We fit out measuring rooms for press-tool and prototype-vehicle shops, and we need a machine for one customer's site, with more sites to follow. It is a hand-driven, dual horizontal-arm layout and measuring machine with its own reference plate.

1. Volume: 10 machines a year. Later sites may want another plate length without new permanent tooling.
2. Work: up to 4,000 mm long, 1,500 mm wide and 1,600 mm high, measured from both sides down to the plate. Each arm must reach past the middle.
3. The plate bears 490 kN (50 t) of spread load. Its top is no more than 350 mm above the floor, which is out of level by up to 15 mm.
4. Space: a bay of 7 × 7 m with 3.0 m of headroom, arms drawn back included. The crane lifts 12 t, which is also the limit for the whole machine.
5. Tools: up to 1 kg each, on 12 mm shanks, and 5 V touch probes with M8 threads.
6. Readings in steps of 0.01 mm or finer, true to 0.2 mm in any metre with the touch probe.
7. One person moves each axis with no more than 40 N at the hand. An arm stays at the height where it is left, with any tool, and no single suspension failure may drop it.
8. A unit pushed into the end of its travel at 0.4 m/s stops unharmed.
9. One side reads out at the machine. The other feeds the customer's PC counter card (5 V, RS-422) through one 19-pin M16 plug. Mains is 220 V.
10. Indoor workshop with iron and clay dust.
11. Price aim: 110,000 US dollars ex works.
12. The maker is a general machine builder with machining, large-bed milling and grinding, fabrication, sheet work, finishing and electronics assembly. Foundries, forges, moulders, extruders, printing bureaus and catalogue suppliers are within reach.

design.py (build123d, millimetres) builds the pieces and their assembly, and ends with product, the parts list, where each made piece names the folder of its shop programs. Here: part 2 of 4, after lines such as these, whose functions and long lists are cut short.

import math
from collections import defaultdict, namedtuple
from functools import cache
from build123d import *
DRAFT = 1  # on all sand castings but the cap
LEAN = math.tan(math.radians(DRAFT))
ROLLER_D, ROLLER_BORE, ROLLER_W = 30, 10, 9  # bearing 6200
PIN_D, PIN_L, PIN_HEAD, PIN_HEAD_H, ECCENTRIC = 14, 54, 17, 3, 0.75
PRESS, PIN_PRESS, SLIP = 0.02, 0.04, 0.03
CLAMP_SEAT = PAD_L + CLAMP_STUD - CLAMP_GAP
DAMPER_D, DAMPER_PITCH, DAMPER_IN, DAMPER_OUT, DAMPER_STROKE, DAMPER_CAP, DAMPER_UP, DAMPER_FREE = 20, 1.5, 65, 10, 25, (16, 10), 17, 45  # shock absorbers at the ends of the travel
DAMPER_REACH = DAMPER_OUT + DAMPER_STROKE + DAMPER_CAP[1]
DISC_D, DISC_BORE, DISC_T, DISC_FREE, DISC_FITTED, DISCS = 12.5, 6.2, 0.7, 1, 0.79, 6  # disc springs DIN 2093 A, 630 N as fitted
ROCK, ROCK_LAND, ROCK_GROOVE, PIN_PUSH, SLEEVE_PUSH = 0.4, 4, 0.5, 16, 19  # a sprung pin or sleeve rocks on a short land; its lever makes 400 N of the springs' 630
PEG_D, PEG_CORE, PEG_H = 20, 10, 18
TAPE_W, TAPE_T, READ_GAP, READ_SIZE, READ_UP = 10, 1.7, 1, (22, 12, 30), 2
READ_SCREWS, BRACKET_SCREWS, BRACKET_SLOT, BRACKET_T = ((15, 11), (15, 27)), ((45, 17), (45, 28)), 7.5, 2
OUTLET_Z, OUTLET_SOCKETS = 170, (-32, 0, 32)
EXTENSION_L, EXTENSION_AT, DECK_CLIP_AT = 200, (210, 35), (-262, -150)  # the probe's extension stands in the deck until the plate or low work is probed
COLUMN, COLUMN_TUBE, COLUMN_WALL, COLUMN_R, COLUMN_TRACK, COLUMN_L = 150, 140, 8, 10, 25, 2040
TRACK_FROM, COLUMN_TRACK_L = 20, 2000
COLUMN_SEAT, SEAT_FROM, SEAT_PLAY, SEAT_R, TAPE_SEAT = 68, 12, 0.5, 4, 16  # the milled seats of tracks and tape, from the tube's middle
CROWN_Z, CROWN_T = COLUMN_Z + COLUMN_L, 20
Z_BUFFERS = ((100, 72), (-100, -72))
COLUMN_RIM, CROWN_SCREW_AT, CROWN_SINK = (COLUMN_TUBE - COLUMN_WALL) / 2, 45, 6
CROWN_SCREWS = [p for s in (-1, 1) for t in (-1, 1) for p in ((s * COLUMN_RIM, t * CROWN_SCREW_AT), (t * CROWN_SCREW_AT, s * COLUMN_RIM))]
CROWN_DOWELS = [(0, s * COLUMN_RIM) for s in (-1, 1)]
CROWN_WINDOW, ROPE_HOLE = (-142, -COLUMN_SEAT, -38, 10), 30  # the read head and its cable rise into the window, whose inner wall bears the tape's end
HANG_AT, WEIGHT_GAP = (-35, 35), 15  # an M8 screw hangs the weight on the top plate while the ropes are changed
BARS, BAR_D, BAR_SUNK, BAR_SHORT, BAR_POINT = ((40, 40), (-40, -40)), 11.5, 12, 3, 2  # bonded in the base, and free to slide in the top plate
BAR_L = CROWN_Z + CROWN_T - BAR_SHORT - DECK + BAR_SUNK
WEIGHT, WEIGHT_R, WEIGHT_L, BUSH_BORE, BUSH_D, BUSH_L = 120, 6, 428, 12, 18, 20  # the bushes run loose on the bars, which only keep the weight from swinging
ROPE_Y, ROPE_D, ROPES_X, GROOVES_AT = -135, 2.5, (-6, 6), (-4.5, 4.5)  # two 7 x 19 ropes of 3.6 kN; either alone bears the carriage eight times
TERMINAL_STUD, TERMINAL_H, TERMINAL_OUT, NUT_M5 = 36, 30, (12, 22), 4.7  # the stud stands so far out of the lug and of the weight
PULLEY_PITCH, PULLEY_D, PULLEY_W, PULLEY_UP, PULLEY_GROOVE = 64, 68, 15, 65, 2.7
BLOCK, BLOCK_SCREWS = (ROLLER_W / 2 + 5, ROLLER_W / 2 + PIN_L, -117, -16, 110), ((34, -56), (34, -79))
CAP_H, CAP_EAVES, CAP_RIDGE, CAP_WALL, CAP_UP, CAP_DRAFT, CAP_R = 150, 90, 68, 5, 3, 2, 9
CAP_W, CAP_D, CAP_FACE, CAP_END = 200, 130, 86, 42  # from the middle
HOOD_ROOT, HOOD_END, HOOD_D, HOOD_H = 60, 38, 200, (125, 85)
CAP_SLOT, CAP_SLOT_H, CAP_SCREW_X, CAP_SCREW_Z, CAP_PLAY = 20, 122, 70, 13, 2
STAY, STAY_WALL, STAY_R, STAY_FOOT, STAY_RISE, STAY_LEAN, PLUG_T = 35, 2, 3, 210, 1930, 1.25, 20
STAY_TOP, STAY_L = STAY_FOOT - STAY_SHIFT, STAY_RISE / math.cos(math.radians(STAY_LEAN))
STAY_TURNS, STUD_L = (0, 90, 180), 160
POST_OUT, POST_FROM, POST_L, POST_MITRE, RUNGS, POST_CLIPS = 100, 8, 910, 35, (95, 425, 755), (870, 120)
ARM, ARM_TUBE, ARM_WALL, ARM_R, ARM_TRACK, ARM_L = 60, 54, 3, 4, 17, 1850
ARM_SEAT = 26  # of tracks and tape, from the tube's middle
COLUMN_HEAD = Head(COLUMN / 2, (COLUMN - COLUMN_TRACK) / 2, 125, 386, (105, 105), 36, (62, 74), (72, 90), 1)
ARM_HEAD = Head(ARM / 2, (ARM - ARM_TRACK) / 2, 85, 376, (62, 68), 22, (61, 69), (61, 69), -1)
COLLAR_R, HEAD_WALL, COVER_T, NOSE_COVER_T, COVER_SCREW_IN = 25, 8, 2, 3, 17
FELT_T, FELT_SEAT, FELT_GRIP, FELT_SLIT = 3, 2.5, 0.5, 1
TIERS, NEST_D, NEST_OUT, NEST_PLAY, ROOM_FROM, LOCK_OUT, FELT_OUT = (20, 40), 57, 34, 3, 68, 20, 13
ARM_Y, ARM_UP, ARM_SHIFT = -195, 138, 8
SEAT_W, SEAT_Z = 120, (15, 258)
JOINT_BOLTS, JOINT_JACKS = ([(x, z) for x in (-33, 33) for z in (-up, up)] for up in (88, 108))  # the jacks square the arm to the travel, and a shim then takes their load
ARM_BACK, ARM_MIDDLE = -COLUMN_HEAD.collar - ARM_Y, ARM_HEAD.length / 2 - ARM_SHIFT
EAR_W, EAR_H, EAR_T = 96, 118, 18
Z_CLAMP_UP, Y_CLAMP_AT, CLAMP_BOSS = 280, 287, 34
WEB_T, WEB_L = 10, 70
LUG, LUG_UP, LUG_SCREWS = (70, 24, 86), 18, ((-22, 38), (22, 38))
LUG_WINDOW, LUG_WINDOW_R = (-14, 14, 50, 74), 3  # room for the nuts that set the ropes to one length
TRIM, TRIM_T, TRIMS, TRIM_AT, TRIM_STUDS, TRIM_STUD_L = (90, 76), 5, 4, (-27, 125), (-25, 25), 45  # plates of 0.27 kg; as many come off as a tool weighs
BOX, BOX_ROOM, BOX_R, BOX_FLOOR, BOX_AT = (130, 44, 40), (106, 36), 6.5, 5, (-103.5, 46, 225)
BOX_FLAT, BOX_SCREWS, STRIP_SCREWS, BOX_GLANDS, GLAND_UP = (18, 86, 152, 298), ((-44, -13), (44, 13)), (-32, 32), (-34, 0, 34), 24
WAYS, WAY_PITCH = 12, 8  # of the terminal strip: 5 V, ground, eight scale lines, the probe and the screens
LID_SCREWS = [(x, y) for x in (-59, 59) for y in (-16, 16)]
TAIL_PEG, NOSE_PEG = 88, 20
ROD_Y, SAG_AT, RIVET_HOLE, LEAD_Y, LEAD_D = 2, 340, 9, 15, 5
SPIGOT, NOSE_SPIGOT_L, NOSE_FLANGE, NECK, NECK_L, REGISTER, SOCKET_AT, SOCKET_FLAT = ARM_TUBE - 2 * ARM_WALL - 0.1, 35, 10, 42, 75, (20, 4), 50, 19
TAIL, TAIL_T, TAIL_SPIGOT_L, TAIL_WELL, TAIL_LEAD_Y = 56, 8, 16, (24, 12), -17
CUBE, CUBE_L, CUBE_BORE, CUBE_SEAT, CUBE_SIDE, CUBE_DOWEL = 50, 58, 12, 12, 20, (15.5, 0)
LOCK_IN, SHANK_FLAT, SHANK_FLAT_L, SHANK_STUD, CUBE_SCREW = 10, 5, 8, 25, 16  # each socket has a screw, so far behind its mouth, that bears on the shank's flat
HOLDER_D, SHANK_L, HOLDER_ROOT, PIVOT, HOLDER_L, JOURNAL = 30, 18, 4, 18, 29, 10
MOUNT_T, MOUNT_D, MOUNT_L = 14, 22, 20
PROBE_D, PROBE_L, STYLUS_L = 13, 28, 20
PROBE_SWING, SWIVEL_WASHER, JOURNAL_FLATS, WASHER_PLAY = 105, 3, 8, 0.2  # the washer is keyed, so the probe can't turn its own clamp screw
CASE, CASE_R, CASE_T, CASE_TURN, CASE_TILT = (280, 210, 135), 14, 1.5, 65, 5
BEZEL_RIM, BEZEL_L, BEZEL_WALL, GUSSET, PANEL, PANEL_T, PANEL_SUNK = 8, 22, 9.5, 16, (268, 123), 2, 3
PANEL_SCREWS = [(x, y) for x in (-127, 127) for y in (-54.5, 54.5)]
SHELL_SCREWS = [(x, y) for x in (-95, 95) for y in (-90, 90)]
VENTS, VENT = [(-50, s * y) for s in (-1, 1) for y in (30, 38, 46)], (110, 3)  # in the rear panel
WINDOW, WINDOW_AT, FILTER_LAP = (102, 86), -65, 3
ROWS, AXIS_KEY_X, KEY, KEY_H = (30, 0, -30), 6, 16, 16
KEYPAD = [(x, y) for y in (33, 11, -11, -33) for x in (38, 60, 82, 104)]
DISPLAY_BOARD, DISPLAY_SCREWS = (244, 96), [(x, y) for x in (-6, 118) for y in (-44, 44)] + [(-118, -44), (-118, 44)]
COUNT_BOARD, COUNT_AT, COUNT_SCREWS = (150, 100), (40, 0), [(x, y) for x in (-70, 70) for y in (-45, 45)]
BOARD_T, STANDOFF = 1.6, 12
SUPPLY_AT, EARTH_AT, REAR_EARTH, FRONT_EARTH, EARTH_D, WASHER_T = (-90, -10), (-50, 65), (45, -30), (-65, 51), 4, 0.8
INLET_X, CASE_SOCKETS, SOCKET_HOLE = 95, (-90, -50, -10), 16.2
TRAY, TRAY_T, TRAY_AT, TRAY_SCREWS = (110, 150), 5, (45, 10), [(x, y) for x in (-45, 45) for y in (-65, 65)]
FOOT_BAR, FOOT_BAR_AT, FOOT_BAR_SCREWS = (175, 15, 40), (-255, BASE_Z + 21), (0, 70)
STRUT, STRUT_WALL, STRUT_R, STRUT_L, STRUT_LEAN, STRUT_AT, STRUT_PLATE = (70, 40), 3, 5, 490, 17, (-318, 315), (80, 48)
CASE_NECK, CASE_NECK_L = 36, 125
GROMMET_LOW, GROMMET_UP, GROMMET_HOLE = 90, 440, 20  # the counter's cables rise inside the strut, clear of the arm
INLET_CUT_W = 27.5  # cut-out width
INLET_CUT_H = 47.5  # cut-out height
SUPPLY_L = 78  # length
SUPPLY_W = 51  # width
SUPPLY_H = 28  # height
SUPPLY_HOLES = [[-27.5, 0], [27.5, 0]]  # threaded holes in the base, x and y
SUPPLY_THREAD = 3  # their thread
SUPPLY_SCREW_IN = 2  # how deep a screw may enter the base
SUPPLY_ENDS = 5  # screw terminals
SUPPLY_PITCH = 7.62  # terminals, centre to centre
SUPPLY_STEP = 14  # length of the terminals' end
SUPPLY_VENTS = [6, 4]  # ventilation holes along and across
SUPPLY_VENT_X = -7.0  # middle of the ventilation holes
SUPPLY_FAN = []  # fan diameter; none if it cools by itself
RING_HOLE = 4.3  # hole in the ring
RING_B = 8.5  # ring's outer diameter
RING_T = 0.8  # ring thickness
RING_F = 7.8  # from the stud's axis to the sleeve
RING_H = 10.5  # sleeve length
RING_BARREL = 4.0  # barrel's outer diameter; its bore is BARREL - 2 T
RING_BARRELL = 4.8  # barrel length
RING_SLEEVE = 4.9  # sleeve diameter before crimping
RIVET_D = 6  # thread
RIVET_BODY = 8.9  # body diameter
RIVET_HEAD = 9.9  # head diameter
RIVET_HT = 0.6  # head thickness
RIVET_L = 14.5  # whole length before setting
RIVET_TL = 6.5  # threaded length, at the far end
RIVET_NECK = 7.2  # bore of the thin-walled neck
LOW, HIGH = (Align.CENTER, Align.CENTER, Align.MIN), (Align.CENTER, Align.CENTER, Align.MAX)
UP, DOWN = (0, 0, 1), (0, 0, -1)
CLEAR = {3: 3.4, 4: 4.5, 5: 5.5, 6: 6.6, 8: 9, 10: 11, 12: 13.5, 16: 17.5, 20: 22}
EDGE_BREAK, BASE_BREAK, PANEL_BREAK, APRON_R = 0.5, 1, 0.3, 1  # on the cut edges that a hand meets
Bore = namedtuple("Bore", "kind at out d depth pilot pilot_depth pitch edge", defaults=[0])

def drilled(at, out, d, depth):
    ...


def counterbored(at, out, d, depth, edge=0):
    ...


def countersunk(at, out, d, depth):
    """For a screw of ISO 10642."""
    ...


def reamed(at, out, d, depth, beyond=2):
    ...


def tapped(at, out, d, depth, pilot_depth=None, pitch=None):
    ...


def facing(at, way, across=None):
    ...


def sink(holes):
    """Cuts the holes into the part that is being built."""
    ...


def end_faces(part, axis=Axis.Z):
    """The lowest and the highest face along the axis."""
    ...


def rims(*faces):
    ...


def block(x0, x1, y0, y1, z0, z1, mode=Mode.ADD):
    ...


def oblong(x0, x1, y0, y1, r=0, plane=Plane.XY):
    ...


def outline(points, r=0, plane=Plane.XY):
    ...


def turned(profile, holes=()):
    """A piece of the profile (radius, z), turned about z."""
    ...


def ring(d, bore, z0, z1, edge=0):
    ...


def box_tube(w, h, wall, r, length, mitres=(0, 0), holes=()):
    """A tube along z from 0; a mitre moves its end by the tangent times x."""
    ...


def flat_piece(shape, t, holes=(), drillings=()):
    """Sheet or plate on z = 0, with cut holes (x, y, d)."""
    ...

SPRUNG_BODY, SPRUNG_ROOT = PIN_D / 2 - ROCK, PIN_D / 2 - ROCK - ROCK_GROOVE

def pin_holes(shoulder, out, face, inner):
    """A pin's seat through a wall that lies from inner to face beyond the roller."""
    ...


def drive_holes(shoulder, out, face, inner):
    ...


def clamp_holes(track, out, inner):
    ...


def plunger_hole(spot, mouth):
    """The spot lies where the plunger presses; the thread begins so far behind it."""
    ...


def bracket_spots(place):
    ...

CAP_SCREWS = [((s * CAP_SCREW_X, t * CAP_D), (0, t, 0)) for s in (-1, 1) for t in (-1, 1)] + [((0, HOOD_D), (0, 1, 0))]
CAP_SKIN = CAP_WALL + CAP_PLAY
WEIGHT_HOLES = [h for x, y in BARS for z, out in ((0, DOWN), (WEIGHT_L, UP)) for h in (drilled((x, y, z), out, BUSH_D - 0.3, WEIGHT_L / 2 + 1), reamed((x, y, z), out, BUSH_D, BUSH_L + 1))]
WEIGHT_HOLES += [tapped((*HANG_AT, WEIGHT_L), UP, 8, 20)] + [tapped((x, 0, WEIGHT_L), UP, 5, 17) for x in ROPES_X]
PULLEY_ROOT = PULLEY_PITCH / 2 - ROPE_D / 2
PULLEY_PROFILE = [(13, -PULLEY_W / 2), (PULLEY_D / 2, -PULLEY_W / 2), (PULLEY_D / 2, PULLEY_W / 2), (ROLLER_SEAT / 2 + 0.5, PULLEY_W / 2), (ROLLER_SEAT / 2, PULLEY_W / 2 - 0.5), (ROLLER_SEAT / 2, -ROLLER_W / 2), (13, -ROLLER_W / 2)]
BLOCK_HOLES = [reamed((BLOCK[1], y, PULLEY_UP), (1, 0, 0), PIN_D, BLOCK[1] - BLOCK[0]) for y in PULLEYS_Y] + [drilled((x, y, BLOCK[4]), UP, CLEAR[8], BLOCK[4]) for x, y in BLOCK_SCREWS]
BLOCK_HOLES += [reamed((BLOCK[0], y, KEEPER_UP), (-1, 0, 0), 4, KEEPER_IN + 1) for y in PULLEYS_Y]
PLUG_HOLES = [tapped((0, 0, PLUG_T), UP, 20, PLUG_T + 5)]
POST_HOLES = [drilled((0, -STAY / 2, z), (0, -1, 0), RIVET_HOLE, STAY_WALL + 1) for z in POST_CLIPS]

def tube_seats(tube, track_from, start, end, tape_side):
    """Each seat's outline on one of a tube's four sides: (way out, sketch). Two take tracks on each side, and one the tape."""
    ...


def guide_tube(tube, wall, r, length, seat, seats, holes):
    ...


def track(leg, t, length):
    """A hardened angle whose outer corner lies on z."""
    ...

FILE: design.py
def make_column_track():
    return track(COLUMN_TRACK, COLUMN / 2 - COLUMN_SEAT, COLUMN_TRACK_L)


def crown_holes():
    holes = [Bore("sink", Vector(x, y), Vector(DOWN), BAR_D + 2 * BAR_POINT, 0, BAR_D + 0.1, CROWN_T, 0) for x, y in BARS] + [tapped((x, y, 0), DOWN, 6, CROWN_T + 2) for x, y in Z_BUFFERS] + [drilled((*HANG_AT, CROWN_T), UP, CLEAR[8], CROWN_T)]
    holes += [h for x, y in CROWN_SCREWS for h in (counterbored((x, y, CROWN_T), UP, 10, CROWN_SINK), drilled((x, y, CROWN_T), UP, CLEAR[5], CROWN_T))]
    holes += [reamed((x, y, 0), DOWN, 4, 8, 0) for x, y in CROWN_DOWELS] + [tapped((x, y, CROWN_T), UP, 8, CROWN_T + 3) for x, y in BLOCK_SCREWS]
    holes += [drilled((Rot(0, 0, a) * Pos(STAY_TOP, 0, CROWN_T)).position, UP, CLEAR[20], CROWN_T) for a in STAY_TURNS]
    return holes + [tapped(Vector(*p, CAP_SCREW_Z) - Vector(out) * CAP_SKIN, out, 4, 9) for p, out in CAP_SCREWS]


def crown_shape():
    half = [(CAP_FACE - 6, CAP_SKIN - CAP_D), (CAP_W - 8, 6 - CAP_END), (CAP_W - 8, CAP_END - 6), (CAP_FACE - 6, CAP_D - CAP_SKIN), (HOOD_ROOT - 10, CAP_D - CAP_SKIN), (HOOD_END - 9, HOOD_D - CAP_SKIN)]
    with BuildSketch() as shape:
        add(outline(half + [(-x, y) for x, y in half[::-1]], 6))
        add(oblong(*CROWN_WINDOW, 3), mode=Mode.SUBTRACT)
        Circle(ROPE_HOLE / 2, mode=Mode.SUBTRACT)
    return shape.sketch


def make_top_plate():
    with BuildPart() as plate:
        extrude(crown_shape(), CROWN_T, dir=UP)
        chamfer([edge for face in end_faces(plate) for edge in face.edges()], EDGE_BREAK)
        sink(crown_holes())
    return plate.part


def make_guide_bar():
    return ring(BAR_D - SLIP, 0, 0, BAR_L, BAR_POINT)


def make_counterweight():
    with BuildPart() as weight:
        extrude(oblong(-WEIGHT / 2, WEIGHT / 2, -WEIGHT / 2, WEIGHT / 2, WEIGHT_R), WEIGHT_L)
        sink(WEIGHT_HOLES)
    return weight.part


def make_pulley():
    with BuildPart() as pulley:
        add(turned(PULLEY_PROFILE))
        with BuildSketch(Plane.XZ):
            with Locations(*[(PULLEY_ROOT + PULLEY_GROOVE * 2, z) for z in GROOVES_AT]):
                SlotOverall(PULLEY_GROOVE * 4, PULLEY_GROOVE)
        revolve(axis=Axis.Z, mode=Mode.SUBTRACT)
    return pulley.part


def make_pulley_block():
    with BuildPart() as piece:
        block(*BLOCK[:4], 0, BLOCK[4])
        sink(BLOCK_HOLES)
    return piece.part


def cap_body(inset, below):
    """The cap's outside, or with an inset the room in it; z = 0 is the rim."""
    def drawn(half, roof, plane):
        with BuildPart(mode=Mode.PRIVATE) as lump:
            with BuildSketch(Plane.XY.offset(-below)):
                Polygon(*half, *[(-x, y) for x, y in half[::-1]], align=None)
                offset(amount=below * math.tan(math.radians(CAP_DRAFT)) - inset, kind=Kind.INTERSECTION)
            extrude(amount=CAP_H + below, taper=CAP_DRAFT)
            with BuildSketch(plane):
                Polygon(*roof, align=None)
                offset(amount=-inset, kind=Kind.INTERSECTION)
            extrude(amount=2 * CAP_W, both=True, mode=Mode.INTERSECT)
            fillet([e for e in lump.edges() if e.center().Z > 1], CAP_R - inset)
        return lump.part

    fall, tip = (CAP_H - CAP_EAVES) / (CAP_W - CAP_RIDGE), (HOOD_H[0] - HOOD_H[1]) / (HOOD_D - CAP_D)
    gable = [(-CAP_W - 20, -50), (CAP_W + 20, -50), (CAP_W + 20, CAP_EAVES - 20 * fall), (CAP_RIDGE, CAP_H), (-CAP_RIDGE, CAP_H), (-CAP_W - 20, CAP_EAVES - 20 * fall)]
    slope = [(0, -50), (HOOD_D + 20, -50), (HOOD_D + 20, HOOD_H[1] - 20 * tip), (CAP_D, HOOD_H[0]), (0, HOOD_H[0])]
    with BuildPart() as body:
        add(drawn([(CAP_FACE, -CAP_D), (CAP_W, -CAP_END), (CAP_W, CAP_END), (CAP_FACE, CAP_D)], gable, Plane.XZ))
        add(drawn([(HOOD_ROOT + (HOOD_ROOT - HOOD_END) / 2, CAP_D - (HOOD_D - CAP_D) / 2), (HOOD_END, HOOD_D)], slope, Plane.YZ))
    return body.part


def cap_slot(below):
    with BuildPart() as slot:
        with BuildSketch(Plane.XZ.offset(CAP_D - 4 * CAP_WALL)):
            with Locations((0, CAP_SLOT_H - CAP_SLOT / 2)):
                Circle(CAP_SLOT / 2)
                Rectangle(CAP_SLOT, CAP_SLOT_H - CAP_SLOT / 2 + below, align=(Align.CENTER, Align.MAX))
        extrude(amount=6 * CAP_WALL)
    return slot.part


CAP_HOLES = [countersunk((*p, CAP_SCREW_Z - CAP_UP), out, 4, CAP_WALL + 1) for p, out in CAP_SCREWS]


def make_cap():
    with BuildPart() as cap:
        add(cap_body(0, 0))
        add(cap_body(CAP_WALL, 2), mode=Mode.SUBTRACT)
        add(cap_slot(2), mode=Mode.SUBTRACT)
        sink(CAP_HOLES)
    return cap.part


def make_stay_tube():
    return box_tube(STAY, STAY, STAY_WALL, STAY_R, STAY_L, (-STAY_LEAN, -STAY_LEAN))


def make_stay_plug():
    return flat_piece(oblong(-STAY / 2, STAY / 2, -STAY / 2, STAY / 2, STAY_R), PLUG_T, drillings=PLUG_HOLES)


def make_cable_post():
    return box_tube(STAY, STAY, STAY_WALL, STAY_R, POST_L, (-POST_MITRE, POST_MITRE), POST_HOLES)


def make_rung():
    return box_tube(STAY, STAY, STAY_WALL, STAY_R, POST_OUT - STAY)


# The carriage's two heads

Station = namedtuple("Station", "kind shoulder out lock end")


def stations(head):
    """Sixteen rollers, one each side of each corner in two tiers. One is the drive wheel and the one across from it is sprung; the pair beside these is all eccentric, and so leaves the spring's force to the wheel."""
    found, far, near = [], head.guide + ROLLER_D / 2, head.track + ROLLER_W / 2
    for end, z0 in ((-1, 0), (1, head.length)):
        for s in (-1, 1):
            for t in (-1, 1):
                pair = ("fixed", "eccentric") if end < 0 else ("drive", "sprung") if t == head.drive else ("eccentric", "eccentric")
                found.append(Station(pair[s > 0], Vector(t * near, s * far, z0 - end * TIERS[1]), Vector(t, 0, 0), Vector(t * (far + LOCK_OUT), s * far, z0), end))
                found.append(Station("eccentric" if s < 0 else "fixed", Vector(s * far, t * near, z0 - end * TIERS[0]), Vector(0, t, 0), Vector(s * far, t * (far + LOCK_OUT), z0), end))
    return found


def spring_spot(station):
    return facing(station.shoulder + station.out * PIN_PUSH + Vector(0, SPRUNG_ROOT, 0), (0, 1, 0))


def cover_spots(head):
    return [(s * (head.collar - COVER_SCREW_IN), t * (head.collar - COVER_SCREW_IN)) for s in (-1, 1) for t in (-1, 1)]


def head_holes(head):
    holes, face = [], head.collar - head.track - ROLLER_W / 2
    for s in stations(head):
        draft = abs(s.out.X * s.shoulder.Y) * LEAN
        holes += drive_holes(s.shoulder, s.out, face, 5) if s.kind == "drive" else pin_holes(s.shoulder, s.out, face - draft, 5)
        if s.kind == "eccentric":
            holes.append(tapped(s.lock, (0, 0, s.end), 6, abs(s.lock.Z - s.shoulder.Z) - PIN_D / 2 + 2))
        if s.kind == "sprung":
            holes.append(plunger_hole(spring_spot(s), head.collar - s.shoulder.Y - SPRUNG_ROOT))
    return holes + [tapped((x, y, z), out, 5, 11) for x, y in cover_spots(head) for z, out in ((0, DOWN), (head.length, UP))]


def half_barrel(a, b, r, plane):
    """Half of a head's section, drafted from the parting at y = 0."""
    with BuildSketch(plane) as shape:
        Polygon((a, 0), (a - b * LEAN, b), (b * LEAN - a, b), (-a, 0), align=None)
        fillet(shape.vertices().group_by(Axis.Y)[-1], r)
    return shape.sketch


def barrel(a, b, r):
    with BuildSketch() as shape:
        add(half_barrel(a, b, r, Plane.XY))
        mirror(about=Plane.XZ)
    return shape.sketch


def head_shell(head, beyond):
    """Two collars and the waist between them; the shoulders lean for draft, and ends without stock are chamfered."""
    collar, waist = (head.collar, head.collar, COLLAR_R), (*head.waist, head.waist_r)
    rows = [(collar, -beyond, 0), (collar, head.low[0], LEAN), (waist, head.low[1], LEAN), (waist, head.length - head.high[1], -LEAN), (collar, head.length - head.high[0], -LEAN), (collar, head.length + beyond, 0)]
    if not beyond:
        end = [size - EDGE_BREAK for size in collar]
        rows = [(end, 0, 0), (collar, EDGE_BREAK, 0), *rows[1:-1], (collar, head.length - EDGE_BREAK, 0), (end, head.length, 0)]
    with BuildPart() as shell:
        loft([half_barrel(*size, Plane((0, 0, z), (1, 0, 0), (0, tilt, 1))) for size, z, tilt in rows], ruled=True)
        mirror(about=Plane.XZ)
    return shell.part


def nest(head, less=0):
    """The cross-shaped room of the rollers in a collar."""
    reach, wide = head.guide + NEST_OUT - less, head.track + ROLLER_W / 2 + 5 - less
    with BuildSketch() as shape:
        RectangleRounded(2 * reach, 2 * wide, 4)
        RectangleRounded(2 * wide, 2 * reach, 4)
    return shape.sketch


def head_room(head, beyond, clamp):
    a, b = (w - HEAD_WALL for w in head.waist)
    with BuildPart() as room:
        extrude(oblong(-a, a, -b, b, head.waist_r - HEAD_WALL, Plane.XY.offset(ROOM_FROM)), head.length - 2 * ROOM_FROM)
        with Locations(clamp * Pos(0, 0, 5)):
            Cylinder(14, 40, align=LOW, mode=Mode.SUBTRACT)
        free = head.guide + NEST_PLAY
        block(-free, free, -free, free, -beyond, head.length + beyond)
        for z in (-beyond, head.length - NEST_D):
            extrude(Pos(0, 0, z) * nest(head), NEST_D + beyond)
    return room.part


def felt_seat(head):
    half = head.guide + FELT_OUT + 1
    return -half, half, -half, half, 6


def finished_head(head, casting, room, holes):
    with BuildPart() as piece:
        add(casting)
        add(room, mode=Mode.SUBTRACT)
        for z in (0, head.length - FELT_SEAT):
            extrude(oblong(*felt_seat(head), Plane.XY.offset(z)), FELT_SEAT, mode=Mode.SUBTRACT)
        sink(holes)
    return piece.part


Z_CLAMP = facing((COLUMN_HEAD.track, -COLUMN_HEAD.guide, Z_CLAMP_UP), (0, -1, 0))
Y_CLAMP = facing((-ARM_HEAD.guide, ARM_HEAD.track, Y_CLAMP_AT), (-1, 0, 0))
Z_READER = facing((-COLUMN_SEAT - TAPE_T, 0, COLUMN_HEAD.length + COVER_T), UP, (-1, 0, 0))
Y_READER = facing((ARM_SEAT + TAPE_T, 0, -COVER_T), DOWN, (1, 0, 0))
LUG_Z = COLUMN_HEAD.length + LUG_UP - LUG[2]
ARM_HEAD_PLACE = facing((ARM_SHIFT - ARM_HEAD.length / 2, ARM_Y, ARM_UP), (1, 0, 0), (0, 1, 0))
EAR_FACE = ARM_BACK - EAR_T + 3
BOX_PLACE, TRIM_PLACE = facing(BOX_AT, (-1, 0, 0), UP), facing((BOX_AT[0], *TRIM_AT), (-1, 0, 0), UP)
SIDE_FLATS = (BOX_FLAT, (TRIM_AT[0] - TRIM[1] / 2 - 2, TRIM_AT[0] + TRIM[1] / 2 + 2, TRIM_AT[1] - TRIM[0] / 2 - 2, TRIM_AT[1] + TRIM[0] / 2 + 2))


def column_pads(stock=0):
    """The arm head's seat and the clamp's boss."""
    head = COLUMN_HEAD
    root, rise = Plane.XZ.offset(head.waist[1] - HEAD_WALL), head.collar - head.waist[1] + HEAD_WALL + stock
    with BuildPart() as pads:
        extrude(oblong(-SEAT_W / 2, SEAT_W / 2, *SEAT_Z, 12, root), rise, taper=5)
        with BuildSketch(root):
            with Locations((head.track, Z_CLAMP_UP)):
                Circle(CLAMP_BOSS / 2)
        extrude(amount=rise, taper=5)
    return pads.part


def pad_faces(part):
    return part.faces().group_by(Axis.Y)[0].sort_by(Axis.Z)


def column_head_casting(beyond=0, stock=0):
    with BuildPart() as casting:
        add(column_pads(stock or -EDGE_BREAK))
        if not stock:  # once faced, the pads end in a chamfer
            extrude(pad_faces(casting), EDGE_BREAK, taper=45)
        add(head_shell(COLUMN_HEAD, beyond))
    return casting.part


def column_head_holes():
    head, front = COLUMN_HEAD, (0, -1, 0)
    holes = head_holes(head) + clamp_holes(Z_CLAMP.position, front, 5) + [reamed((0, -head.collar, ARM_UP), front, 10, 13)]
    holes += [tapped((x, -head.collar, ARM_UP + z), front, 10, 19) for x, z in JOINT_BOLTS] + [tapped((x, -head.collar, LUG_Z + z), front, 8, 19) for x, z in LUG_SCREWS]
    holes += [tapped(p - Vector(0, 0, COVER_T), UP, 4, 10) for p in bracket_spots(Z_READER)]
    holes += [tapped((TRIM_PLACE * Pos(x, 0)).position, (-1, 0, 0), 6, 9) for x in TRIM_STUDS]
    return holes + [tapped((BOX_PLACE * Pos(*p)).position, (-1, 0, 0), 4, 9) for p in BOX_SCREWS]


def make_column_head():
    with BuildPart() as casting:
        add(column_head_casting())
        for flat in SIDE_FLATS:
            extrude(oblong(*flat, 6, Plane.YZ.offset(BOX_AT[0])), -10, mode=Mode.SUBTRACT)
    return finished_head(COLUMN_HEAD, casting.part, head_room(COLUMN_HEAD, 1, Z_CLAMP), column_head_holes())


def arm_head_casting(beyond=0):
    """x leads toward the column, y up and z toward the nose."""
    head = ARM_HEAD
    wall = head.waist[0] - HEAD_WALL
    with BuildPart() as casting:
        add(head_shell(head, beyond))
        lumps = [(ARM_MIDDLE - SEAT_W / 2, ARM_MIDDLE + SEAT_W / 2, wall, ARM_BACK + 4, 50, 50), (ARM_MIDDLE - EAR_W / 2, ARM_MIDDLE + EAR_W / 2, ARM_BACK - EAR_T, ARM_BACK + 4, EAR_H, EAR_H),
                 (Y_CLAMP_AT - CLAMP_BOSS / 2 - 4, head.length - head.high[0] + 5, -head.guide - CLAMP_SEAT, -wall, 48, 12)]
        for z0, z1, x0, x1, high, low in lumps:
            extrude(oblong(z0, z1, x0, x1, 3, Plane.ZX), high, taper=DRAFT)
            extrude(oblong(z0, z1, x0, x1, 3, Plane.ZX), -low, taper=DRAFT)
        web = outline([(head.low[0] - 5, -wall), (head.low[0] - 5, 2 - head.collar), (head.low[0] + 5, 2 - head.collar), (head.low[0] + WEB_L, 2 - head.waist[0]), (head.low[0] + WEB_L, -wall)], plane=Plane.ZX)
        for way in (1, -1):
            extrude(web, WEB_T / 2, dir=(0, way, 0), taper=10)
    return casting.part


def arm_head_holes():
    head, front = ARM_HEAD, (-1, 0, 0)
    holes = head_holes(head) + clamp_holes(Y_CLAMP.position, front, 5) + [reamed((ARM_BACK, 0, ARM_MIDDLE), (1, 0, 0), 10, HEAD_WALL + 9, 1)]
    for z, y in JOINT_BOLTS:
        at = (ARM_BACK - EAR_T, y, ARM_MIDDLE + z)
        holes += [counterbored(at, front, 18, EAR_FACE - at[0]), drilled(at, front, CLEAR[10], EAR_T)]
    holes += [tapped((ARM_BACK, y, ARM_MIDDLE + z), (1, 0, 0), 8, EAR_T + 3) for z, y in JOINT_JACKS]
    return holes + [tapped(p + Vector(0, 0, COVER_T), DOWN, 4, 10) for p in bracket_spots(Y_READER)]


def arm_seat(part):
    """The face that lies on the column head."""
    return part.faces().filter_by(Axis.X).sort_by_distance((ARM_BACK, 0, ARM_MIDDLE))[0]


def arm_head_blank():
    with BuildPart() as blank:
        add(arm_head_casting())
        block(ARM_BACK, ARM_BACK + 5, -EAR_H, EAR_H, ARM_MIDDLE - SEAT_W / 2, ARM_MIDDLE + SEAT_W / 2, Mode.SUBTRACT)
    return blank.part


def make_arm_head():
    with BuildPart() as casting:
        add(arm_head_blank())
        chamfer(rims(arm_seat(casting)), EDGE_BREAK)
    return finished_head(ARM_HEAD, casting.part, head_room(ARM_HEAD, 1, Y_CLAMP), arm_head_holes())


def peg_notch():
    reach = ARM_TUBE / 2 + PEG_H + 9
    return oblong(-PEG_D / 2 - 2, PEG_D / 2 + 2, -reach, reach, 4)


def cover(head, end, reader=None, notched=False, t=COVER_T):
    """Its larger holes lead to the lock screws of the eccentrics."""
    locks = [(s.lock.X, s.lock.Y, CLEAR[6]) for s in stations(head) if s.kind == "eccentric" and s.end == end]
    with BuildSketch() as shape:
        add(barrel(head.collar - 0.5, head.collar - 0.5, COLLAR_R))
        RectangleRounded(2 * head.guide + 3, 2 * head.guide + 3, 1.5, mode=Mode.SUBTRACT)
        if notched:
            add(peg_notch(), mode=Mode.SUBTRACT)
    return flat_piece(shape.sketch, t, locks + [(x, y, CLEAR[5]) for x, y in cover_spots(head)] + [(p.X, p.Y, CLEAR[4]) for p in (bracket_spots(reader) if reader else ())])


def felt(head, notched=False):
    with BuildSketch() as shape:
        add(nest(head, 2))
        RectangleRounded(2 * (head.guide + FELT_OUT), 2 * (head.guide + FELT_OUT), 6)
        Rectangle(2 * (head.guide - FELT_GRIP), 2 * (head.guide - FELT_GRIP), mode=Mode.SUBTRACT)
        Rectangle(FELT_SLIT, head.collar, align=(Align.CENTER, Align.MAX), mode=Mode.SUBTRACT)  # it is changed with the head on its track
        if notched:
            add(peg_notch(), mode=Mode.SUBTRACT)
    return flat_piece(shape.sketch, FELT_T)


def make_top_cover():
    return cover(COLUMN_HEAD, 1, Z_READER)


def make_bottom_cover():
    return cover(COLUMN_HEAD, -1)


def make_tail_cover():
    return cover(ARM_HEAD, -1, Y_READER, True)


def make_nose_cover():
    return cover(ARM_HEAD, 1, t=NOSE_COVER_T)


def make_column_wiper():
    return felt(COLUMN_HEAD)


def make_arm_wiper():
    return felt(ARM_HEAD, True)


LUG_SUNK = 9
LUG_HOLES = [h for x, z in LUG_SCREWS for h in (counterbored((x, -LUG[1], z), (0, -1, 0), 14, LUG_SUNK), drilled((x, -LUG[1], z), (0, -1, 0), CLEAR[8], LUG[1]))]
LUG_HOLES += [drilled((x, ROPE_Y + COLUMN_HEAD.collar, LUG[2]), UP, CLEAR[5], LUG[2] - LUG_WINDOW[3]) for x in ROPES_X]
OUTLET_HOLES = [drilled((x, y, BOX_FLOOR), UP, CLEAR[4], BOX_FLOOR) for x, y in BOX_SCREWS] + [tapped((x, y, BOX[2]), UP, 3, 8) for x, y in LID_SCREWS]
BOX_HOLES = OUTLET_HOLES + [tapped((x, 0, BOX_FLOOR), UP, 3, BOX_FLOOR + 1) for x in STRIP_SCREWS]
BOX_HOLES += [tapped((x, -BOX[1] / 2, GLAND_UP), (0, -1, 0), 12, 7, pitch=1.5) for x in BOX_GLANDS] + [tapped((-BOX[0] / 2, 0, GLAND_UP), (-1, 0, 0), 20, 15, pitch=1.5)]


def lug_window():
    return oblong(*LUG_WINDOW, LUG_WINDOW_R, Plane.XZ)


def make_rope_lug():
    with BuildPart() as lug:
        block(-LUG[0] / 2, LUG[0] / 2, -LUG[1], 0, 0, LUG[2])
        extrude(lug_window(), LUG[1], mode=Mode.SUBTRACT)
        sink(LUG_HOLES)
    return lug.part


def make_trim_plate():
    return flat_piece(oblong(-TRIM[0] / 2, TRIM[0] / 2, -TRIM[1] / 2, TRIM[1] / 2, 6), TRIM_T, [(x, 0, CLEAR[6]) for x in TRIM_STUDS])


def box_room():
    return oblong(-BOX_ROOM[0] / 2, BOX_ROOM[0] / 2, -BOX_ROOM[1] / 2, BOX_ROOM[1] / 2, BOX_R, Plane.XY.offset(BOX_FLOOR))


def cable_box(holes):
    with BuildPart() as box:
        Box(*BOX, align=LOW)
        extrude(box_room(), BOX[2], mode=Mode.SUBTRACT)
        sink(holes)
    return box.part


def make_junction_box():
    return cable_box(BOX_HOLES)


def make_outlet_box():
    return cable_box(OUTLET_HOLES)

def box_lid(holes=()):
    return flat_piece(oblong(-BOX[0] / 2, BOX[0] / 2, -BOX[1] / 2, BOX[1] / 2, 2), PANEL_T, [*holes, *[(x, y, CLEAR[3]) for x, y in LID_SCREWS]])


def make_box_lid():
    return box_lid()


def make_outlet_plate():
    return box_lid([(x, 0, SOCKET_HOLE) for x in OUTLET_SOCKETS])


# The arm: z runs from the tail to the nose, and y is up

ARM_HOLES = [drilled((0, s * ARM_TUBE / 2, TAIL_PEG), (0, s, 0), RIVET_HOLE, ARM_WALL + 1) for s in (-1, 1)]
ARM_HOLES += [drilled((0, -ARM_TUBE / 2, SAG_AT), (0, -1, 0), RIVET_HOLE, ARM_WALL + 1), drilled((0, -ARM_TUBE / 2, ARM_L - NOSE_PEG), (0, -1, 0), CLEAR[6], ARM_WALL + 1)]
NOSE_PROFILE = [(0, -NOSE_SPIGOT_L), (SPIGOT / 2 - 1, -NOSE_SPIGOT_L), (SPIGOT / 2, 1 - NOSE_SPIGOT_L), (SPIGOT / 2, 0), (ARM, 0), (ARM, NOSE_FLANGE), (ARM / 2 - 3, NOSE_FLANGE), (NECK / 2, 35), (NECK / 2, NECK_L),
                (REGISTER[0] / 2 - SLIP / 2, NECK_L), (REGISTER[0] / 2 - SLIP / 2, NECK_L + REGISTER[1] - 1), (REGISTER[0] / 2 - 0.5, NECK_L + REGISTER[1] - 0.5), (0, NECK_L + REGISTER[1] - 0.5)]
NOSE_HOLES = [tapped((0, ROD_Y, -NOSE_SPIGOT_L), DOWN, 10, 23), drilled((0, LEAD_Y, -NOSE_SPIGOT_L), DOWN, LEAD_D + 2, NOSE_SPIGOT_L + SOCKET_AT - 3), tapped((0, -SPIGOT / 2, -NOSE_PEG), (0, -1, 0), 6, 16.5),
              tapped((0, 0, NECK_L + REGISTER[1] - 0.5), UP, 6, 14), reamed((*CUBE_DOWEL, NECK_L), UP, 4, 7), counterbored((0, NECK / 2, SOCKET_AT), (0, 1, 0), 18, NECK / 2 - SOCKET_FLAT),
              tapped((0, SOCKET_FLAT, SOCKET_AT), (0, 1, 0), 12, 8, 11, 1)]
TAIL_PROFILE = [(0, -TAIL_T), (TAIL, -TAIL_T), (TAIL, 0), (SPIGOT / 2, 0), (SPIGOT / 2, TAIL_SPIGOT_L - 1), (SPIGOT / 2 - 1, TAIL_SPIGOT_L), (0, TAIL_SPIGOT_L)]
TAIL_HOLES = [counterbored((0, ROD_Y, -TAIL_T), DOWN, *TAIL_WELL), drilled((0, ROD_Y, -TAIL_T), DOWN, CLEAR[10], TAIL_T + TAIL_SPIGOT_L), tapped((0, TAIL_LEAD_Y, -TAIL_T), DOWN, 8, 9, TAIL_T + TAIL_SPIGOT_L + 1, 1)]
CUBE_HOLES = [reamed((0, 0, CUBE_L), UP, CUBE_BORE, CUBE_L - CUBE_SIDE, 1), counterbored((0, 0, CUBE_L), UP, 11, CUBE_L - CUBE_SEAT), drilled((0, 0, 0), DOWN, CLEAR[6], CUBE_SEAT + 1),
              Bore("seat", Vector(), Vector(DOWN), *REGISTER, 0, 0, 0), reamed((*CUBE_DOWEL, 0), DOWN, 4, 7), tapped((0, CUBE / 2, CUBE_L - LOCK_IN), (0, 1, 0), 5, CUBE / 2 - SHANK_FLAT + 2)]
SIDE_LOCKS = [Rot(0, 0, a) * facing((CUBE / 2 - LOCK_IN, CUBE / 2, CUBE_SIDE), (0, 1, 0)) for a in (0, 90, 180, 270)]
CUBE_HOLES += [reamed(Vector(out) * CUBE / 2 + Vector(0, 0, CUBE_SIDE), out, CUBE_BORE, CUBE / 2, 1) for out in ((1, 0, 0), (-1, 0, 0), (0, 1, 0), (0, -1, 0))]
CUBE_HOLES += [tapped(spot.position, Plane(spot).z_dir, 6, CUBE / 2 - SHANK_FLAT + 2) for spot in SIDE_LOCKS]
HOLDER_PROFILE = [(0, -SHANK_L), (CUBE_BORE / 2 - 1, -SHANK_L), ((CUBE_BORE - SLIP) / 2, 1 - SHANK_L), ((CUBE_BORE - SLIP) / 2, 0), (HOLDER_D / 2, 0), (HOLDER_D / 2, HOLDER_L - 1), (HOLDER_D / 2 - 1, HOLDER_L), (0, HOLDER_L)]
JOURNAL_TOP, JOURNAL_KEY = MOUNT_T / 2 + SWIVEL_WASHER - 0.5, MOUNT_T / 2 - 0.5
HOLDER_HOLES = [tapped((JOURNAL_TOP, 0, PIVOT), (1, 0, 0), 6, 13)]
MOUNT_HOLES = [reamed((0, 0, MOUNT_T), UP, JOURNAL, MOUNT_T), tapped((MOUNT_L, 0, MOUNT_T / 2), (1, 0, 0), 8, 8, 11)]


def arm_seats():
    return tube_seats(ARM_TUBE, ARM / 2 - ARM_TRACK, -2 * SEAT_R, ARM_L + 2 * SEAT_R, 1)


def make_arm_tube():
    return guide_tube(ARM_TUBE, ARM_WALL, ARM_R, ARM_L, ARM_SEAT, arm_seats(), ARM_HOLES)


def make_peg_sleeve():
    return ring(PEG_D, PEG_CORE, 0, PEG_H - 1)


def make_arm_track():
    return track(ARM_TRACK, ARM / 2 - ARM_SEAT, ARM_L)


def from_square(profile, side, holes):
    with BuildPart() as piece:
        add(turned(profile))
        Box(side, side, 4 * NECK_L, mode=Mode.INTERSECT)
        sink(holes)
    return piece.part


def make_arm_nose():
    return from_square(NOSE_PROFILE, ARM, NOSE_HOLES)


def make_tail_cap():
    return from_square(TAIL_PROFILE, TAIL, TAIL_HOLES)


def make_tool_cube():
    with BuildPart() as cube:
        Box(CUBE, CUBE, CUBE_L, align=LOW)
        sink(CUBE_HOLES)
    return cube.part


def make_swivel_holder():
    with BuildPart() as holder:
        add(turned(HOLDER_PROFILE))
        block(-MOUNT_T / 2, HOLDER_D, -HOLDER_D, HOLDER_D, HOLDER_ROOT, HOLDER_L, Mode.SUBTRACT)
        with Locations(facing((-MOUNT_T / 2, 0, PIVOT), (1, 0, 0))):
            Cylinder((JOURNAL - SLIP) / 2, JOURNAL_TOP + MOUNT_T / 2, align=LOW)
        for s in (-1, 1):
            block(JOURNAL_KEY, JOURNAL_TOP, *sorted((s * JOURNAL_FLATS / 2, s * JOURNAL)), HOLDER_ROOT, HOLDER_L, Mode.SUBTRACT)
        block(-CUBE_BORE, CUBE_BORE, SHANK_FLAT, CUBE_BORE, -LOCK_IN - SHANK_FLAT_L / 2, SHANK_FLAT_L / 2 - LOCK_IN, Mode.SUBTRACT)
        sink(HOLDER_HOLES)
    return holder.part


def make_swivel_washer():
    with BuildSketch() as shape:
        Circle(MOUNT_D / 2)
        with BuildSketch(mode=Mode.SUBTRACT):
            Circle((JOURNAL + WASHER_PLAY) / 2)
            Rectangle(MOUNT_D, JOURNAL_FLATS + WASHER_PLAY, mode=Mode.INTERSECT)
    return flat_piece(shape.sketch, SWIVEL_WASHER)


def mount_shape():
    with BuildSketch() as shape:
        Circle(MOUNT_D / 2)
        Rectangle(MOUNT_L, MOUNT_T, align=(Align.MIN, Align.CENTER))
        fillet([v for v in shape.vertices() if 1 < v.X < MOUNT_L - 1 and abs(v.Y) > 1], 5)
    return shape.sketch


def make_probe_mount():
    return flat_piece(mount_shape(), MOUNT_T, drillings=MOUNT_HOLES)


# The counter

SHELL_L, SHELL_H = CASE[1] - 2 * BEZEL_RIM - 0.4, CASE[2] / 2 - 0.2
SHELL_HOLES = [(x, y, CLEAR[3]) for x, y in SHELL_SCREWS] + [(*EARTH_AT, EARTH_D)]
FLOOR_HOLES = SHELL_HOLES + [(TRAY_AT[0] + x, TRAY_AT[1] + y, CLEAR[4]) for x, y in TRAY_SCREWS] + [(COUNT_AT[0] + x, COUNT_AT[1] + y, CLEAR[3]) for x, y in COUNT_SCREWS]
SUPPLY_SCREWS = [(SUPPLY_AT[0], SUPPLY_AT[1] + x) for x, y in SUPPLY_HOLES]
FLOOR_HOLES += [(*p, CLEAR[3]) for p in SUPPLY_SCREWS]
KEY_KINDS = {"Axis key": [(AXIS_KEY_X, y) for y in ROWS], "Number key": [p for p in KEYPAD if p[0] < KEYPAD[-1][0]], "Function key": [p for p in KEYPAD if p[0] == KEYPAD[-1][0]]}
KEYS = [p for spots in KEY_KINDS.values() for p in spots]
FOOT_BAR_HOLES = [drilled((x, -FOOT_BAR[1], 0), (0, -1, 0), CLEAR[8], FOOT_BAR[1]) for x in FOOT_BAR_SCREWS]
STRUT_HOLES = [drilled(at, out, GROMMET_HOLE, STRUT_WALL + 1) for at, out in (((0, STRUT[1] / 2, GROMMET_LOW), (0, 1, 0)), ((-STRUT[0] / 2, 0, GROMMET_UP), (-1, 0, 0)))]
TRAY_HOLES = [tapped((x, y, TRAY_T), UP, 4, TRAY_T + 2) for x, y in TRAY_SCREWS]


def shell(holes):
    """Half of the case's sleeve, lying on its back on z = 0."""
    with BuildPart() as half:
        with BuildSketch(Plane.XZ):
            with Locations((0, CASE[2] / 2)):
                RectangleRounded(CASE[0], CASE[2], CASE_R)
                RectangleRounded(CASE[0] - 2 * CASE_T, CASE[2] - 2 * CASE_T, CASE_R - CASE_T, mode=Mode.SUBTRACT)
        extrude(amount=SHELL_L / 2, both=True)
        split(bisect_by=Plane.XY.offset(SHELL_H), keep=Keep.BOTTOM)
        sink([drilled((x, y, CASE_T), UP, d, CASE_T) for x, y, d in holes])
    return half.part


def make_case_top():
    return shell(SHELL_HOLES)


def make_case_floor():
    return shell(FLOOR_HOLES)


def make_bezel():
    """z = 0 is its face."""
    w, h = CASE[0], CASE[2]
    with BuildPart() as bezel:
        extrude(oblong(-w / 2, w / 2, -h / 2, h / 2, CASE_R), -BEZEL_RIM)
        fillet(bezel.edges().group_by(Axis.Z)[-1], 3)
        with BuildSketch(Plane.XY.offset(-BEZEL_RIM)):
            RectangleRounded(w - 2 * CASE_T - 0.4, h - 2 * CASE_T, CASE_R - CASE_T)
        extrude(amount=BEZEL_RIM - BEZEL_L)
        with BuildSketch() as opening:
            Rectangle(w - 2 * BEZEL_WALL, h - 2 * BEZEL_WALL)
            chamfer(opening.vertices(), GUSSET)
        extrude(amount=-BEZEL_L, mode=Mode.SUBTRACT)
        with BuildSketch():
            RectangleRounded(PANEL[0] + 0.6, PANEL[1] + 0.6, 8)
        extrude(amount=-PANEL_SUNK - PANEL_T, mode=Mode.SUBTRACT)
        pilots = [drilled((x, y, -PANEL_SUNK - PANEL_T), UP, 2.2, 10) for x, y in PANEL_SCREWS]
        sink(pilots + [drilled((x, s * (h / 2 - CASE_T), y - CASE[1] / 2), (0, s, 0), 2.2, BEZEL_WALL) for x, y in SHELL_SCREWS if y > 0 for s in (-1, 1)])
    return bezel.part


def front_shape():
    with BuildSketch() as shape:
        RectangleRounded(*PANEL, 8)
        with Locations((WINDOW_AT, 0)):
            RectangleRounded(WINDOW[0], WINDOW[1] - 2 * FILTER_LAP, 3, mode=Mode.SUBTRACT)
        with Locations(*KEYS):
            RectangleRounded(KEY + 1, KEY + 1, 2, mode=Mode.SUBTRACT)
    return shape.sketch


def make_front_panel():
    with BuildPart() as panel:
        extrude(front_shape(), PANEL_T)
        chamfer([edge for wire in end_faces(panel)[1].inner_wires() for edge in wire.edges()], PANEL_BREAK)
        sink([drilled((x, y, PANEL_T), UP, CLEAR[3], PANEL_T) for x, y in PANEL_SCREWS + DISPLAY_SCREWS] + [drilled((*FRONT_EARTH, PANEL_T), UP, EARTH_D, PANEL_T)])
    return panel.part


def make_display_filter():
    with BuildSketch() as shape:
        Rectangle(WINDOW[0] + 2 * FILTER_LAP, WINDOW[1])
        chamfer(shape.vertices(), 7)
    return flat_piece(shape.sketch, PANEL_T)


def make_rear_panel():
    with BuildSketch() as shape:
        RectangleRounded(*PANEL, 8)
        with Locations((INLET_X, 0)):
            Rectangle(INLET_CUT_W, INLET_CUT_H, mode=Mode.SUBTRACT)  # C14 inlet
        with Locations(*VENTS):
            SlotOverall(*VENT, mode=Mode.SUBTRACT)
    return flat_piece(shape.sketch, PANEL_T, [(x, y, CLEAR[3]) for x, y in PANEL_SCREWS] + [(x, 0, SOCKET_HOLE) for x in CASE_SOCKETS] + [(*REAR_EARTH, EARTH_D)])


def board(size, screws):
    return flat_piece(oblong(-size[0] / 2, size[0] / 2, -size[1] / 2, size[1] / 2), BOARD_T, [(x, y, 3.2) for x, y in screws])


def make_display_board():
    return board(DISPLAY_BOARD, DISPLAY_SCREWS)


def make_counter_board():
    return board(COUNT_BOARD, COUNT_SCREWS)


def make_foot_bar():
    with BuildPart() as bar:
        block(-FOOT_BAR[0] / 2, FOOT_BAR[0] / 2, -FOOT_BAR[1], 0, -FOOT_BAR[2] / 2, FOOT_BAR[2] / 2)
        sink(FOOT_BAR_HOLES)
    return bar.part


def make_counter_strut():
    return box_tube(*STRUT, STRUT_WALL, STRUT_R, STRUT_L, (0, -STRUT_LEAN), STRUT_HOLES)


def make_strut_plate():
    return flat_piece(oblong(-STRUT_PLATE[0] / 2, STRUT_PLATE[0] / 2, -STRUT_PLATE[1] / 2, STRUT_PLATE[1] / 2, 5), TRAY_T)


def make_counter_neck():
    with BuildPart() as neck:
        Cylinder(CASE_NECK / 2, CASE_NECK_L + CASE_NECK, align=LOW)
        split(bisect_by=Plane((0, 0, CASE_NECK_L), z_dir=(0, math.tan(math.radians(CASE_TILT)), 1)), keep=Keep.BOTTOM)
    return neck.part


def make_counter_tray():
    return flat_piece(oblong(-TRAY[0] / 2, TRAY[0] / 2, -TRAY[1] / 2, TRAY[1] / 2, 6), TRAY_T, drillings=TRAY_HOLES)


# Bought parts

def hexagon(across, z0, z1, mode=Mode.ADD):
    with BuildSketch(Plane.XY.offset(z0)) as shape:
        RegularPolygon(across / 2, 6, major_radius=False)
    extrude(shape.sketch, z1 - z0, mode=mode)


def make_screw(standard, d, length):
    key = {2.9: 2, 3: 2.5, 4: 3, 5: 4, 6: 5, 8: 6, 10: 8, 12: 18, 16: 14, 20: 17, 24: 36}[d]
    with BuildPart() as screw:
        Cylinder(d / 2, length, align=HIGH)
        if standard == "ISO4762":
            Cylinder({3: 5.5, 4: 7, 5: 8.5, 6: 10, 8: 13, 10: 16, 16: 24, 20: 30}[d] / 2, d, align=LOW)
            hexagon(key, d / 2, d, Mode.SUBTRACT)
        elif standard == "ISO4017":
            hexagon(key, 0, 0.625 * d)
        elif standard == "ISO10642":
            Cone(d / 2, 1.12 * d, 0.62 * d, align=HIGH)
            hexagon(0.6 * d, -d / 2, 0, Mode.SUBTRACT)
        elif standard == "ISO4026":
            hexagon(d / 2, -d / 2, 0, Mode.SUBTRACT)
        elif standard != "ROD":
            high = 0.55 * d if standard == "ISO7380" else 2.4
            Cylinder(0.94 * d, high, align=LOW)
            fillet(screw.edges().group_by(Axis.Z)[-1], 0.6 * high)
            hexagon(0.6 * d, high / 2, high, Mode.SUBTRACT)
    return screw.part


def make_nut(d, across, high):
    with BuildPart() as nut:
        hexagon(across, 0, high)
        Cylinder(d / 2, high, align=LOW, mode=Mode.SUBTRACT)
    return nut.part


def make_knurled_screw(d, length, grip, hub, high, rim):
    with BuildPart() as screw:
        Cylinder(d / 2, length, align=HIGH)
        Cylinder(hub / 2, high, align=LOW)
        add(ring(grip, 0, high - rim, high, rim / 6))
    return screw.part


def make_buffer(d, high, thread, stud):
    with BuildPart() as buffer:
        add(ring(d, 0, 0, high))
        Cylinder(thread / 2, stud, align=HIGH)
    return buffer.part


def make_rope_terminal():
    with BuildPart() as terminal:
        Cylinder(2.5, TERMINAL_STUD, align=HIGH)
        hexagon(6, 0, 6)
        Cylinder(2.75, TERMINAL_H, align=LOW)
    return terminal.part


def make_damper():
    with BuildPart() as damper:
        add(ring(DAMPER_D, 0, -DAMPER_IN, DAMPER_OUT))
        Cylinder(3, DAMPER_REACH, align=LOW)
        add(ring(DAMPER_CAP[0], 0, DAMPER_REACH - DAMPER_CAP[1], DAMPER_REACH, 1))
    return damper.part


def make_disc_spring():
    """At its free height, with the rim of its bore on z = 0."""
    cone = DISC_FREE - DISC_T
    return turned([(DISC_BORE / 2, 0), (DISC_D / 2, cone), (DISC_D / 2, DISC_FREE), (DISC_BORE / 2, DISC_T)])


def make_knurled_nut():
    with BuildPart() as nut:
        Cylinder(6, 15, align=LOW)
        add(ring(24, 0, 10, 15, 0.8))
        Cylinder(3, 15, align=LOW, mode=Mode.SUBTRACT)
    return nut.part


def make_grommet():
    """The wall lies from z = 0 down."""
    bore, lip, groove = GROMMET_HOLE / 2 - 2.5, GROMMET_HOLE / 2 + 3, GROMMET_HOLE / 2
    return turned([(bore, 2.5), (lip, 2.5), (lip, 0), (groove, 0), (groove, -STRUT_WALL), (groove + 1, -STRUT_WALL), (groove - 1, -STRUT_WALL - 2.5), (bore, -STRUT_WALL - 2.5)])


EXTENSION_HOLES = [tapped((0, 0, EXTENSION_L), UP, 8, 6)]


def make_probe_extension():
    with BuildPart() as extension:
        Cylinder(4, 5, align=HIGH)
        Cylinder(PROBE_D / 2, EXTENSION_L, align=LOW)
        sink(EXTENSION_HOLES)
    return extension.part


def make_tape(length):
    """Its back lies on x = 0."""
    with BuildPart() as tape:
        block(0, TAPE_T, -TAPE_W / 2, TAPE_W / 2, 0, length)
    return tape.part


READ_HOLES = [tapped((x, READ_SIZE[1] / 2, z), (0, 1, 0), 3, 8) for x, z in READ_SCREWS]
STANDOFF_HOLES = [tapped((0, 0, STANDOFF), UP, 3, STANDOFF)]


def make_read_head():
    with BuildPart() as head:
        block(READ_GAP, READ_GAP + READ_SIZE[0], -READ_SIZE[1] / 2, READ_SIZE[1] / 2, READ_UP, READ_UP + READ_SIZE[2])
        sink(READ_HOLES)
    return head.part


def make_touch_probe():
    with BuildPart() as probe:
        Cylinder(4, 5, align=HIGH)
        Cylinder(PROBE_D / 2, PROBE_L - 6, align=LOW)
        with Locations((0, 0, PROBE_L - 6)):
            Cone(PROBE_D / 2, 3, 6, align=LOW)
        sink([tapped((0, 0, PROBE_L), UP, 3, 4)])
    return probe.part


def make_stylus():
    with BuildPart() as stylus:
        Cylinder(1.5, 3, align=HIGH)
        Cone(2.5, 1, 6, align=LOW)
        Cylinder(1, STYLUS_L, align=LOW)
        with Locations((0, 0, STYLUS_L)):
            Sphere(2)
    return stylus.part


def make_gland(d, length, across, high, bore):
    with BuildPart() as gland:
        Cylinder(d / 2, length, align=HIGH)
        hexagon(across, 0, high / 4)
        Cylinder(across / 2, high, align=LOW)
        fillet(gland.edges().group_by(Axis.Z)[-1], (across - bore) / 4)
        Cylinder(bore / 2, 3 * high, mode=Mode.SUBTRACT)
    return gland.part


def make_p_clip(d):
    """Its ring lies along y, beside the screw."""
    with BuildPart() as clip:
        with Locations(facing((d / 2 + 9, 0, d / 2 + 2), (0, 1, 0))):
            Cylinder(d / 2 + 2, 15)
        block(-7, d / 2 + 9, -7.5, 7.5, 0, 1.5)
        with Locations(facing((d / 2 + 9, 0, d / 2 + 2), (0, 1, 0))):
            Cylinder(d / 2, 15, mode=Mode.SUBTRACT)
        sink([drilled((0, 0, 2), UP, 6.4, 2)])
    return clip.part


def make_ring_terminal():
    with BuildPart() as terminal:
        with BuildSketch():
            Circle(RING_B / 2)
            with Locations((RING_F / 2 - 0.1, 0)):
                Rectangle(RING_F - 0.2, 0.85 * RING_BARREL)  # the neck, which runs into the barrel
            Circle(RING_HOLE / 2, mode=Mode.SUBTRACT)
        extrude(amount=RING_T)
        with BuildSketch(Plane.YZ.offset(RING_F - 0.8)):
            with Locations((0, RING_BARREL / 2)):
                Circle(RING_BARREL / 2)
                Circle(RING_BARREL / 2 - RING_T, mode=Mode.SUBTRACT)
        extrude(amount=RING_BARRELL)
    return terminal.part


def make_ring_sleeve():
    with BuildPart() as sleeve:
        with BuildSketch(Plane.YZ.offset(RING_F)):
            with Locations((0, RING_BARREL / 2)):
                Circle(RING_SLEEVE / 2)
                Circle(RING_BARREL / 2 + 0.03, mode=Mode.SUBTRACT)
        extrude(amount=RING_H)
        fillet(sleeve.edges().filter_by(GeomType.CIRCLE).group_by(Axis.X)[-1].sort_by(SortBy.RADIUS)[-1], 0.2)
    return sleeve.part


def make_rivet_nut():
    with BuildPart() as nut:
        Cylinder(RIVET_HEAD / 2, RIVET_HT, align=(Align.CENTER, Align.CENTER, Align.MIN))
        Cylinder(RIVET_BODY / 2, RIVET_L - RIVET_HT, align=(Align.CENTER, Align.CENTER, Align.MAX))
        chamfer(nut.faces().sort_by(Axis.Z)[0].edges(), 0.4)
        with Locations((0, 0, (RIVET_HT - RIVET_L) / 2 - 0.3)):
            with PolarLocations(RIVET_BODY / 2, 24):  # straight knurl
                Box(0.3, 0.06 * RIVET_BODY, RIVET_L - RIVET_HT - 0.6, mode=Mode.SUBTRACT)
        Cylinder(RIVET_D / 2, 3 * RIVET_L, mode=Mode.SUBTRACT)
        with Locations((0, 0, RIVET_HT - RIVET_L + RIVET_TL)):  # the neck that folds
            Cylinder(RIVET_NECK / 2, RIVET_L, align=(Align.CENTER, Align.CENTER, Align.MIN), mode=Mode.SUBTRACT)
    return nut.part


def make_terminal_strip():
    with BuildPart() as strip:
        Box(WAYS * WAY_PITCH, 17, 6, align=LOW)
        with GridLocations(WAY_PITCH, 9, WAYS, 2):
            Cylinder(2.6, 13, align=LOW)
        sink([counterbored((x, 0, 14), UP, 6, 8) for x in STRIP_SCREWS] + [drilled((x, 0, 6), UP, 3.2, 6) for x in STRIP_SCREWS])
    return strip.part


def make_key():
    with BuildPart() as key:
        Box(12, 12, 8, align=LOW)
        extrude(oblong(-KEY / 2, KEY / 2, -KEY / 2, KEY / 2, 2, Plane.XY.offset(8)), KEY_H - 8)
    return key.part


def make_supply_supply():
    edge = SUPPLY_L / 2 - SUPPLY_STEP  # the cover ends here, the terminals begin
    side = -SUPPLY_W / 2 + 3 + SUPPLY_ENDS * SUPPLY_PITCH / 2  # middle of the terminals
    low = Align.CENTER, Align.CENTER, Align.MIN
    with BuildPart() as supply:
        with Locations((-SUPPLY_STEP / 2, 0, 0)):
            Box(SUPPLY_L - SUPPLY_STEP, SUPPLY_W, SUPPLY_H, align=low)
        Box(SUPPLY_L, SUPPLY_W, 1.5, align=low)
        with Locations((edge + SUPPLY_STEP / 2 - 1, side, 0)):
            Box(SUPPLY_STEP - 2, SUPPLY_ENDS * SUPPLY_PITCH + 1.5, SUPPLY_H - 13, align=low)
        with Locations(*[(edge + SUPPLY_STEP / 2 - 1, side + (k - SUPPLY_ENDS / 2) * SUPPLY_PITCH, 0) for k in range(SUPPLY_ENDS + 1)]):
            Box(SUPPLY_STEP - 2, 1.5, SUPPLY_H - 5, align=low)
        with Locations(*[(edge + SUPPLY_STEP / 2, side + (k + 0.5 - SUPPLY_ENDS / 2) * SUPPLY_PITCH, SUPPLY_H - 13) for k in range(SUPPLY_ENDS)]):
            Cylinder(SUPPLY_PITCH * 0.35, 2.5, align=low)  # terminal screws
        with Locations(*[(edge + SUPPLY_STEP / 2, side + (k + 0.5 - SUPPLY_ENDS / 2) * SUPPLY_PITCH, SUPPLY_H - 10.5) for k in range(SUPPLY_ENDS)]):
            Box(SUPPLY_PITCH * 0.6, 1, 1.6, mode=Mode.SUBTRACT)
        with Locations(Location((edge, SUPPLY_W / 2 - 5, SUPPLY_H / 2), (0, 90, 0))):
            Cylinder(2.5, 4, align=low)  # trims the output voltage
        with Locations((SUPPLY_VENT_X, 0, SUPPLY_H)):
            with GridLocations(8, 8, *SUPPLY_VENTS):
                Cylinder(2.5, 2, mode=Mode.SUBTRACT)
        for fan in SUPPLY_FAN:
            with BuildSketch(Plane.XY.offset(SUPPLY_H)):
                with Locations((-SUPPLY_L / 2 + fan / 2 + 8, 0)):
                    for r in (1, 0.78, 0.56):
                        Circle(r * fan / 2)
                        Circle(r * fan / 2 - 4, mode=Mode.SUBTRACT)
                    Rectangle(fan, 3, mode=Mode.SUBTRACT)
                    Rectangle(3, fan, mode=Mode.SUBTRACT)
            extrude(amount=-1, mode=Mode.SUBTRACT)
        with Locations(*[(x, y, 0) for x, y in SUPPLY_HOLES]):
            Cylinder(SUPPLY_THREAD / 2, SUPPLY_SCREW_IN, align=low, mode=Mode.SUBTRACT)
    return supply.part


def make_supply_terminal_cover():
    edge = SUPPLY_L / 2 - SUPPLY_STEP
    with BuildPart() as cover:
        with Locations((edge + 0.3, -SUPPLY_W / 2 + 3 + SUPPLY_ENDS * SUPPLY_PITCH / 2, SUPPLY_H - 0.5)):
            Box(SUPPLY_STEP - 0.3, SUPPLY_ENDS * SUPPLY_PITCH + 1.5, 1.2, align=(Align.MIN, Align.CENTER, Align.MAX))
        with Locations((SUPPLY_L / 2, -SUPPLY_W / 2 + 3 + SUPPLY_ENDS * SUPPLY_PITCH / 2, SUPPLY_H - 0.5)):
            Box(1.2, SUPPLY_ENDS * SUPPLY_PITCH + 1.5, 7, align=(Align.MAX, Align.CENTER, Align.MAX))
    return cover.part
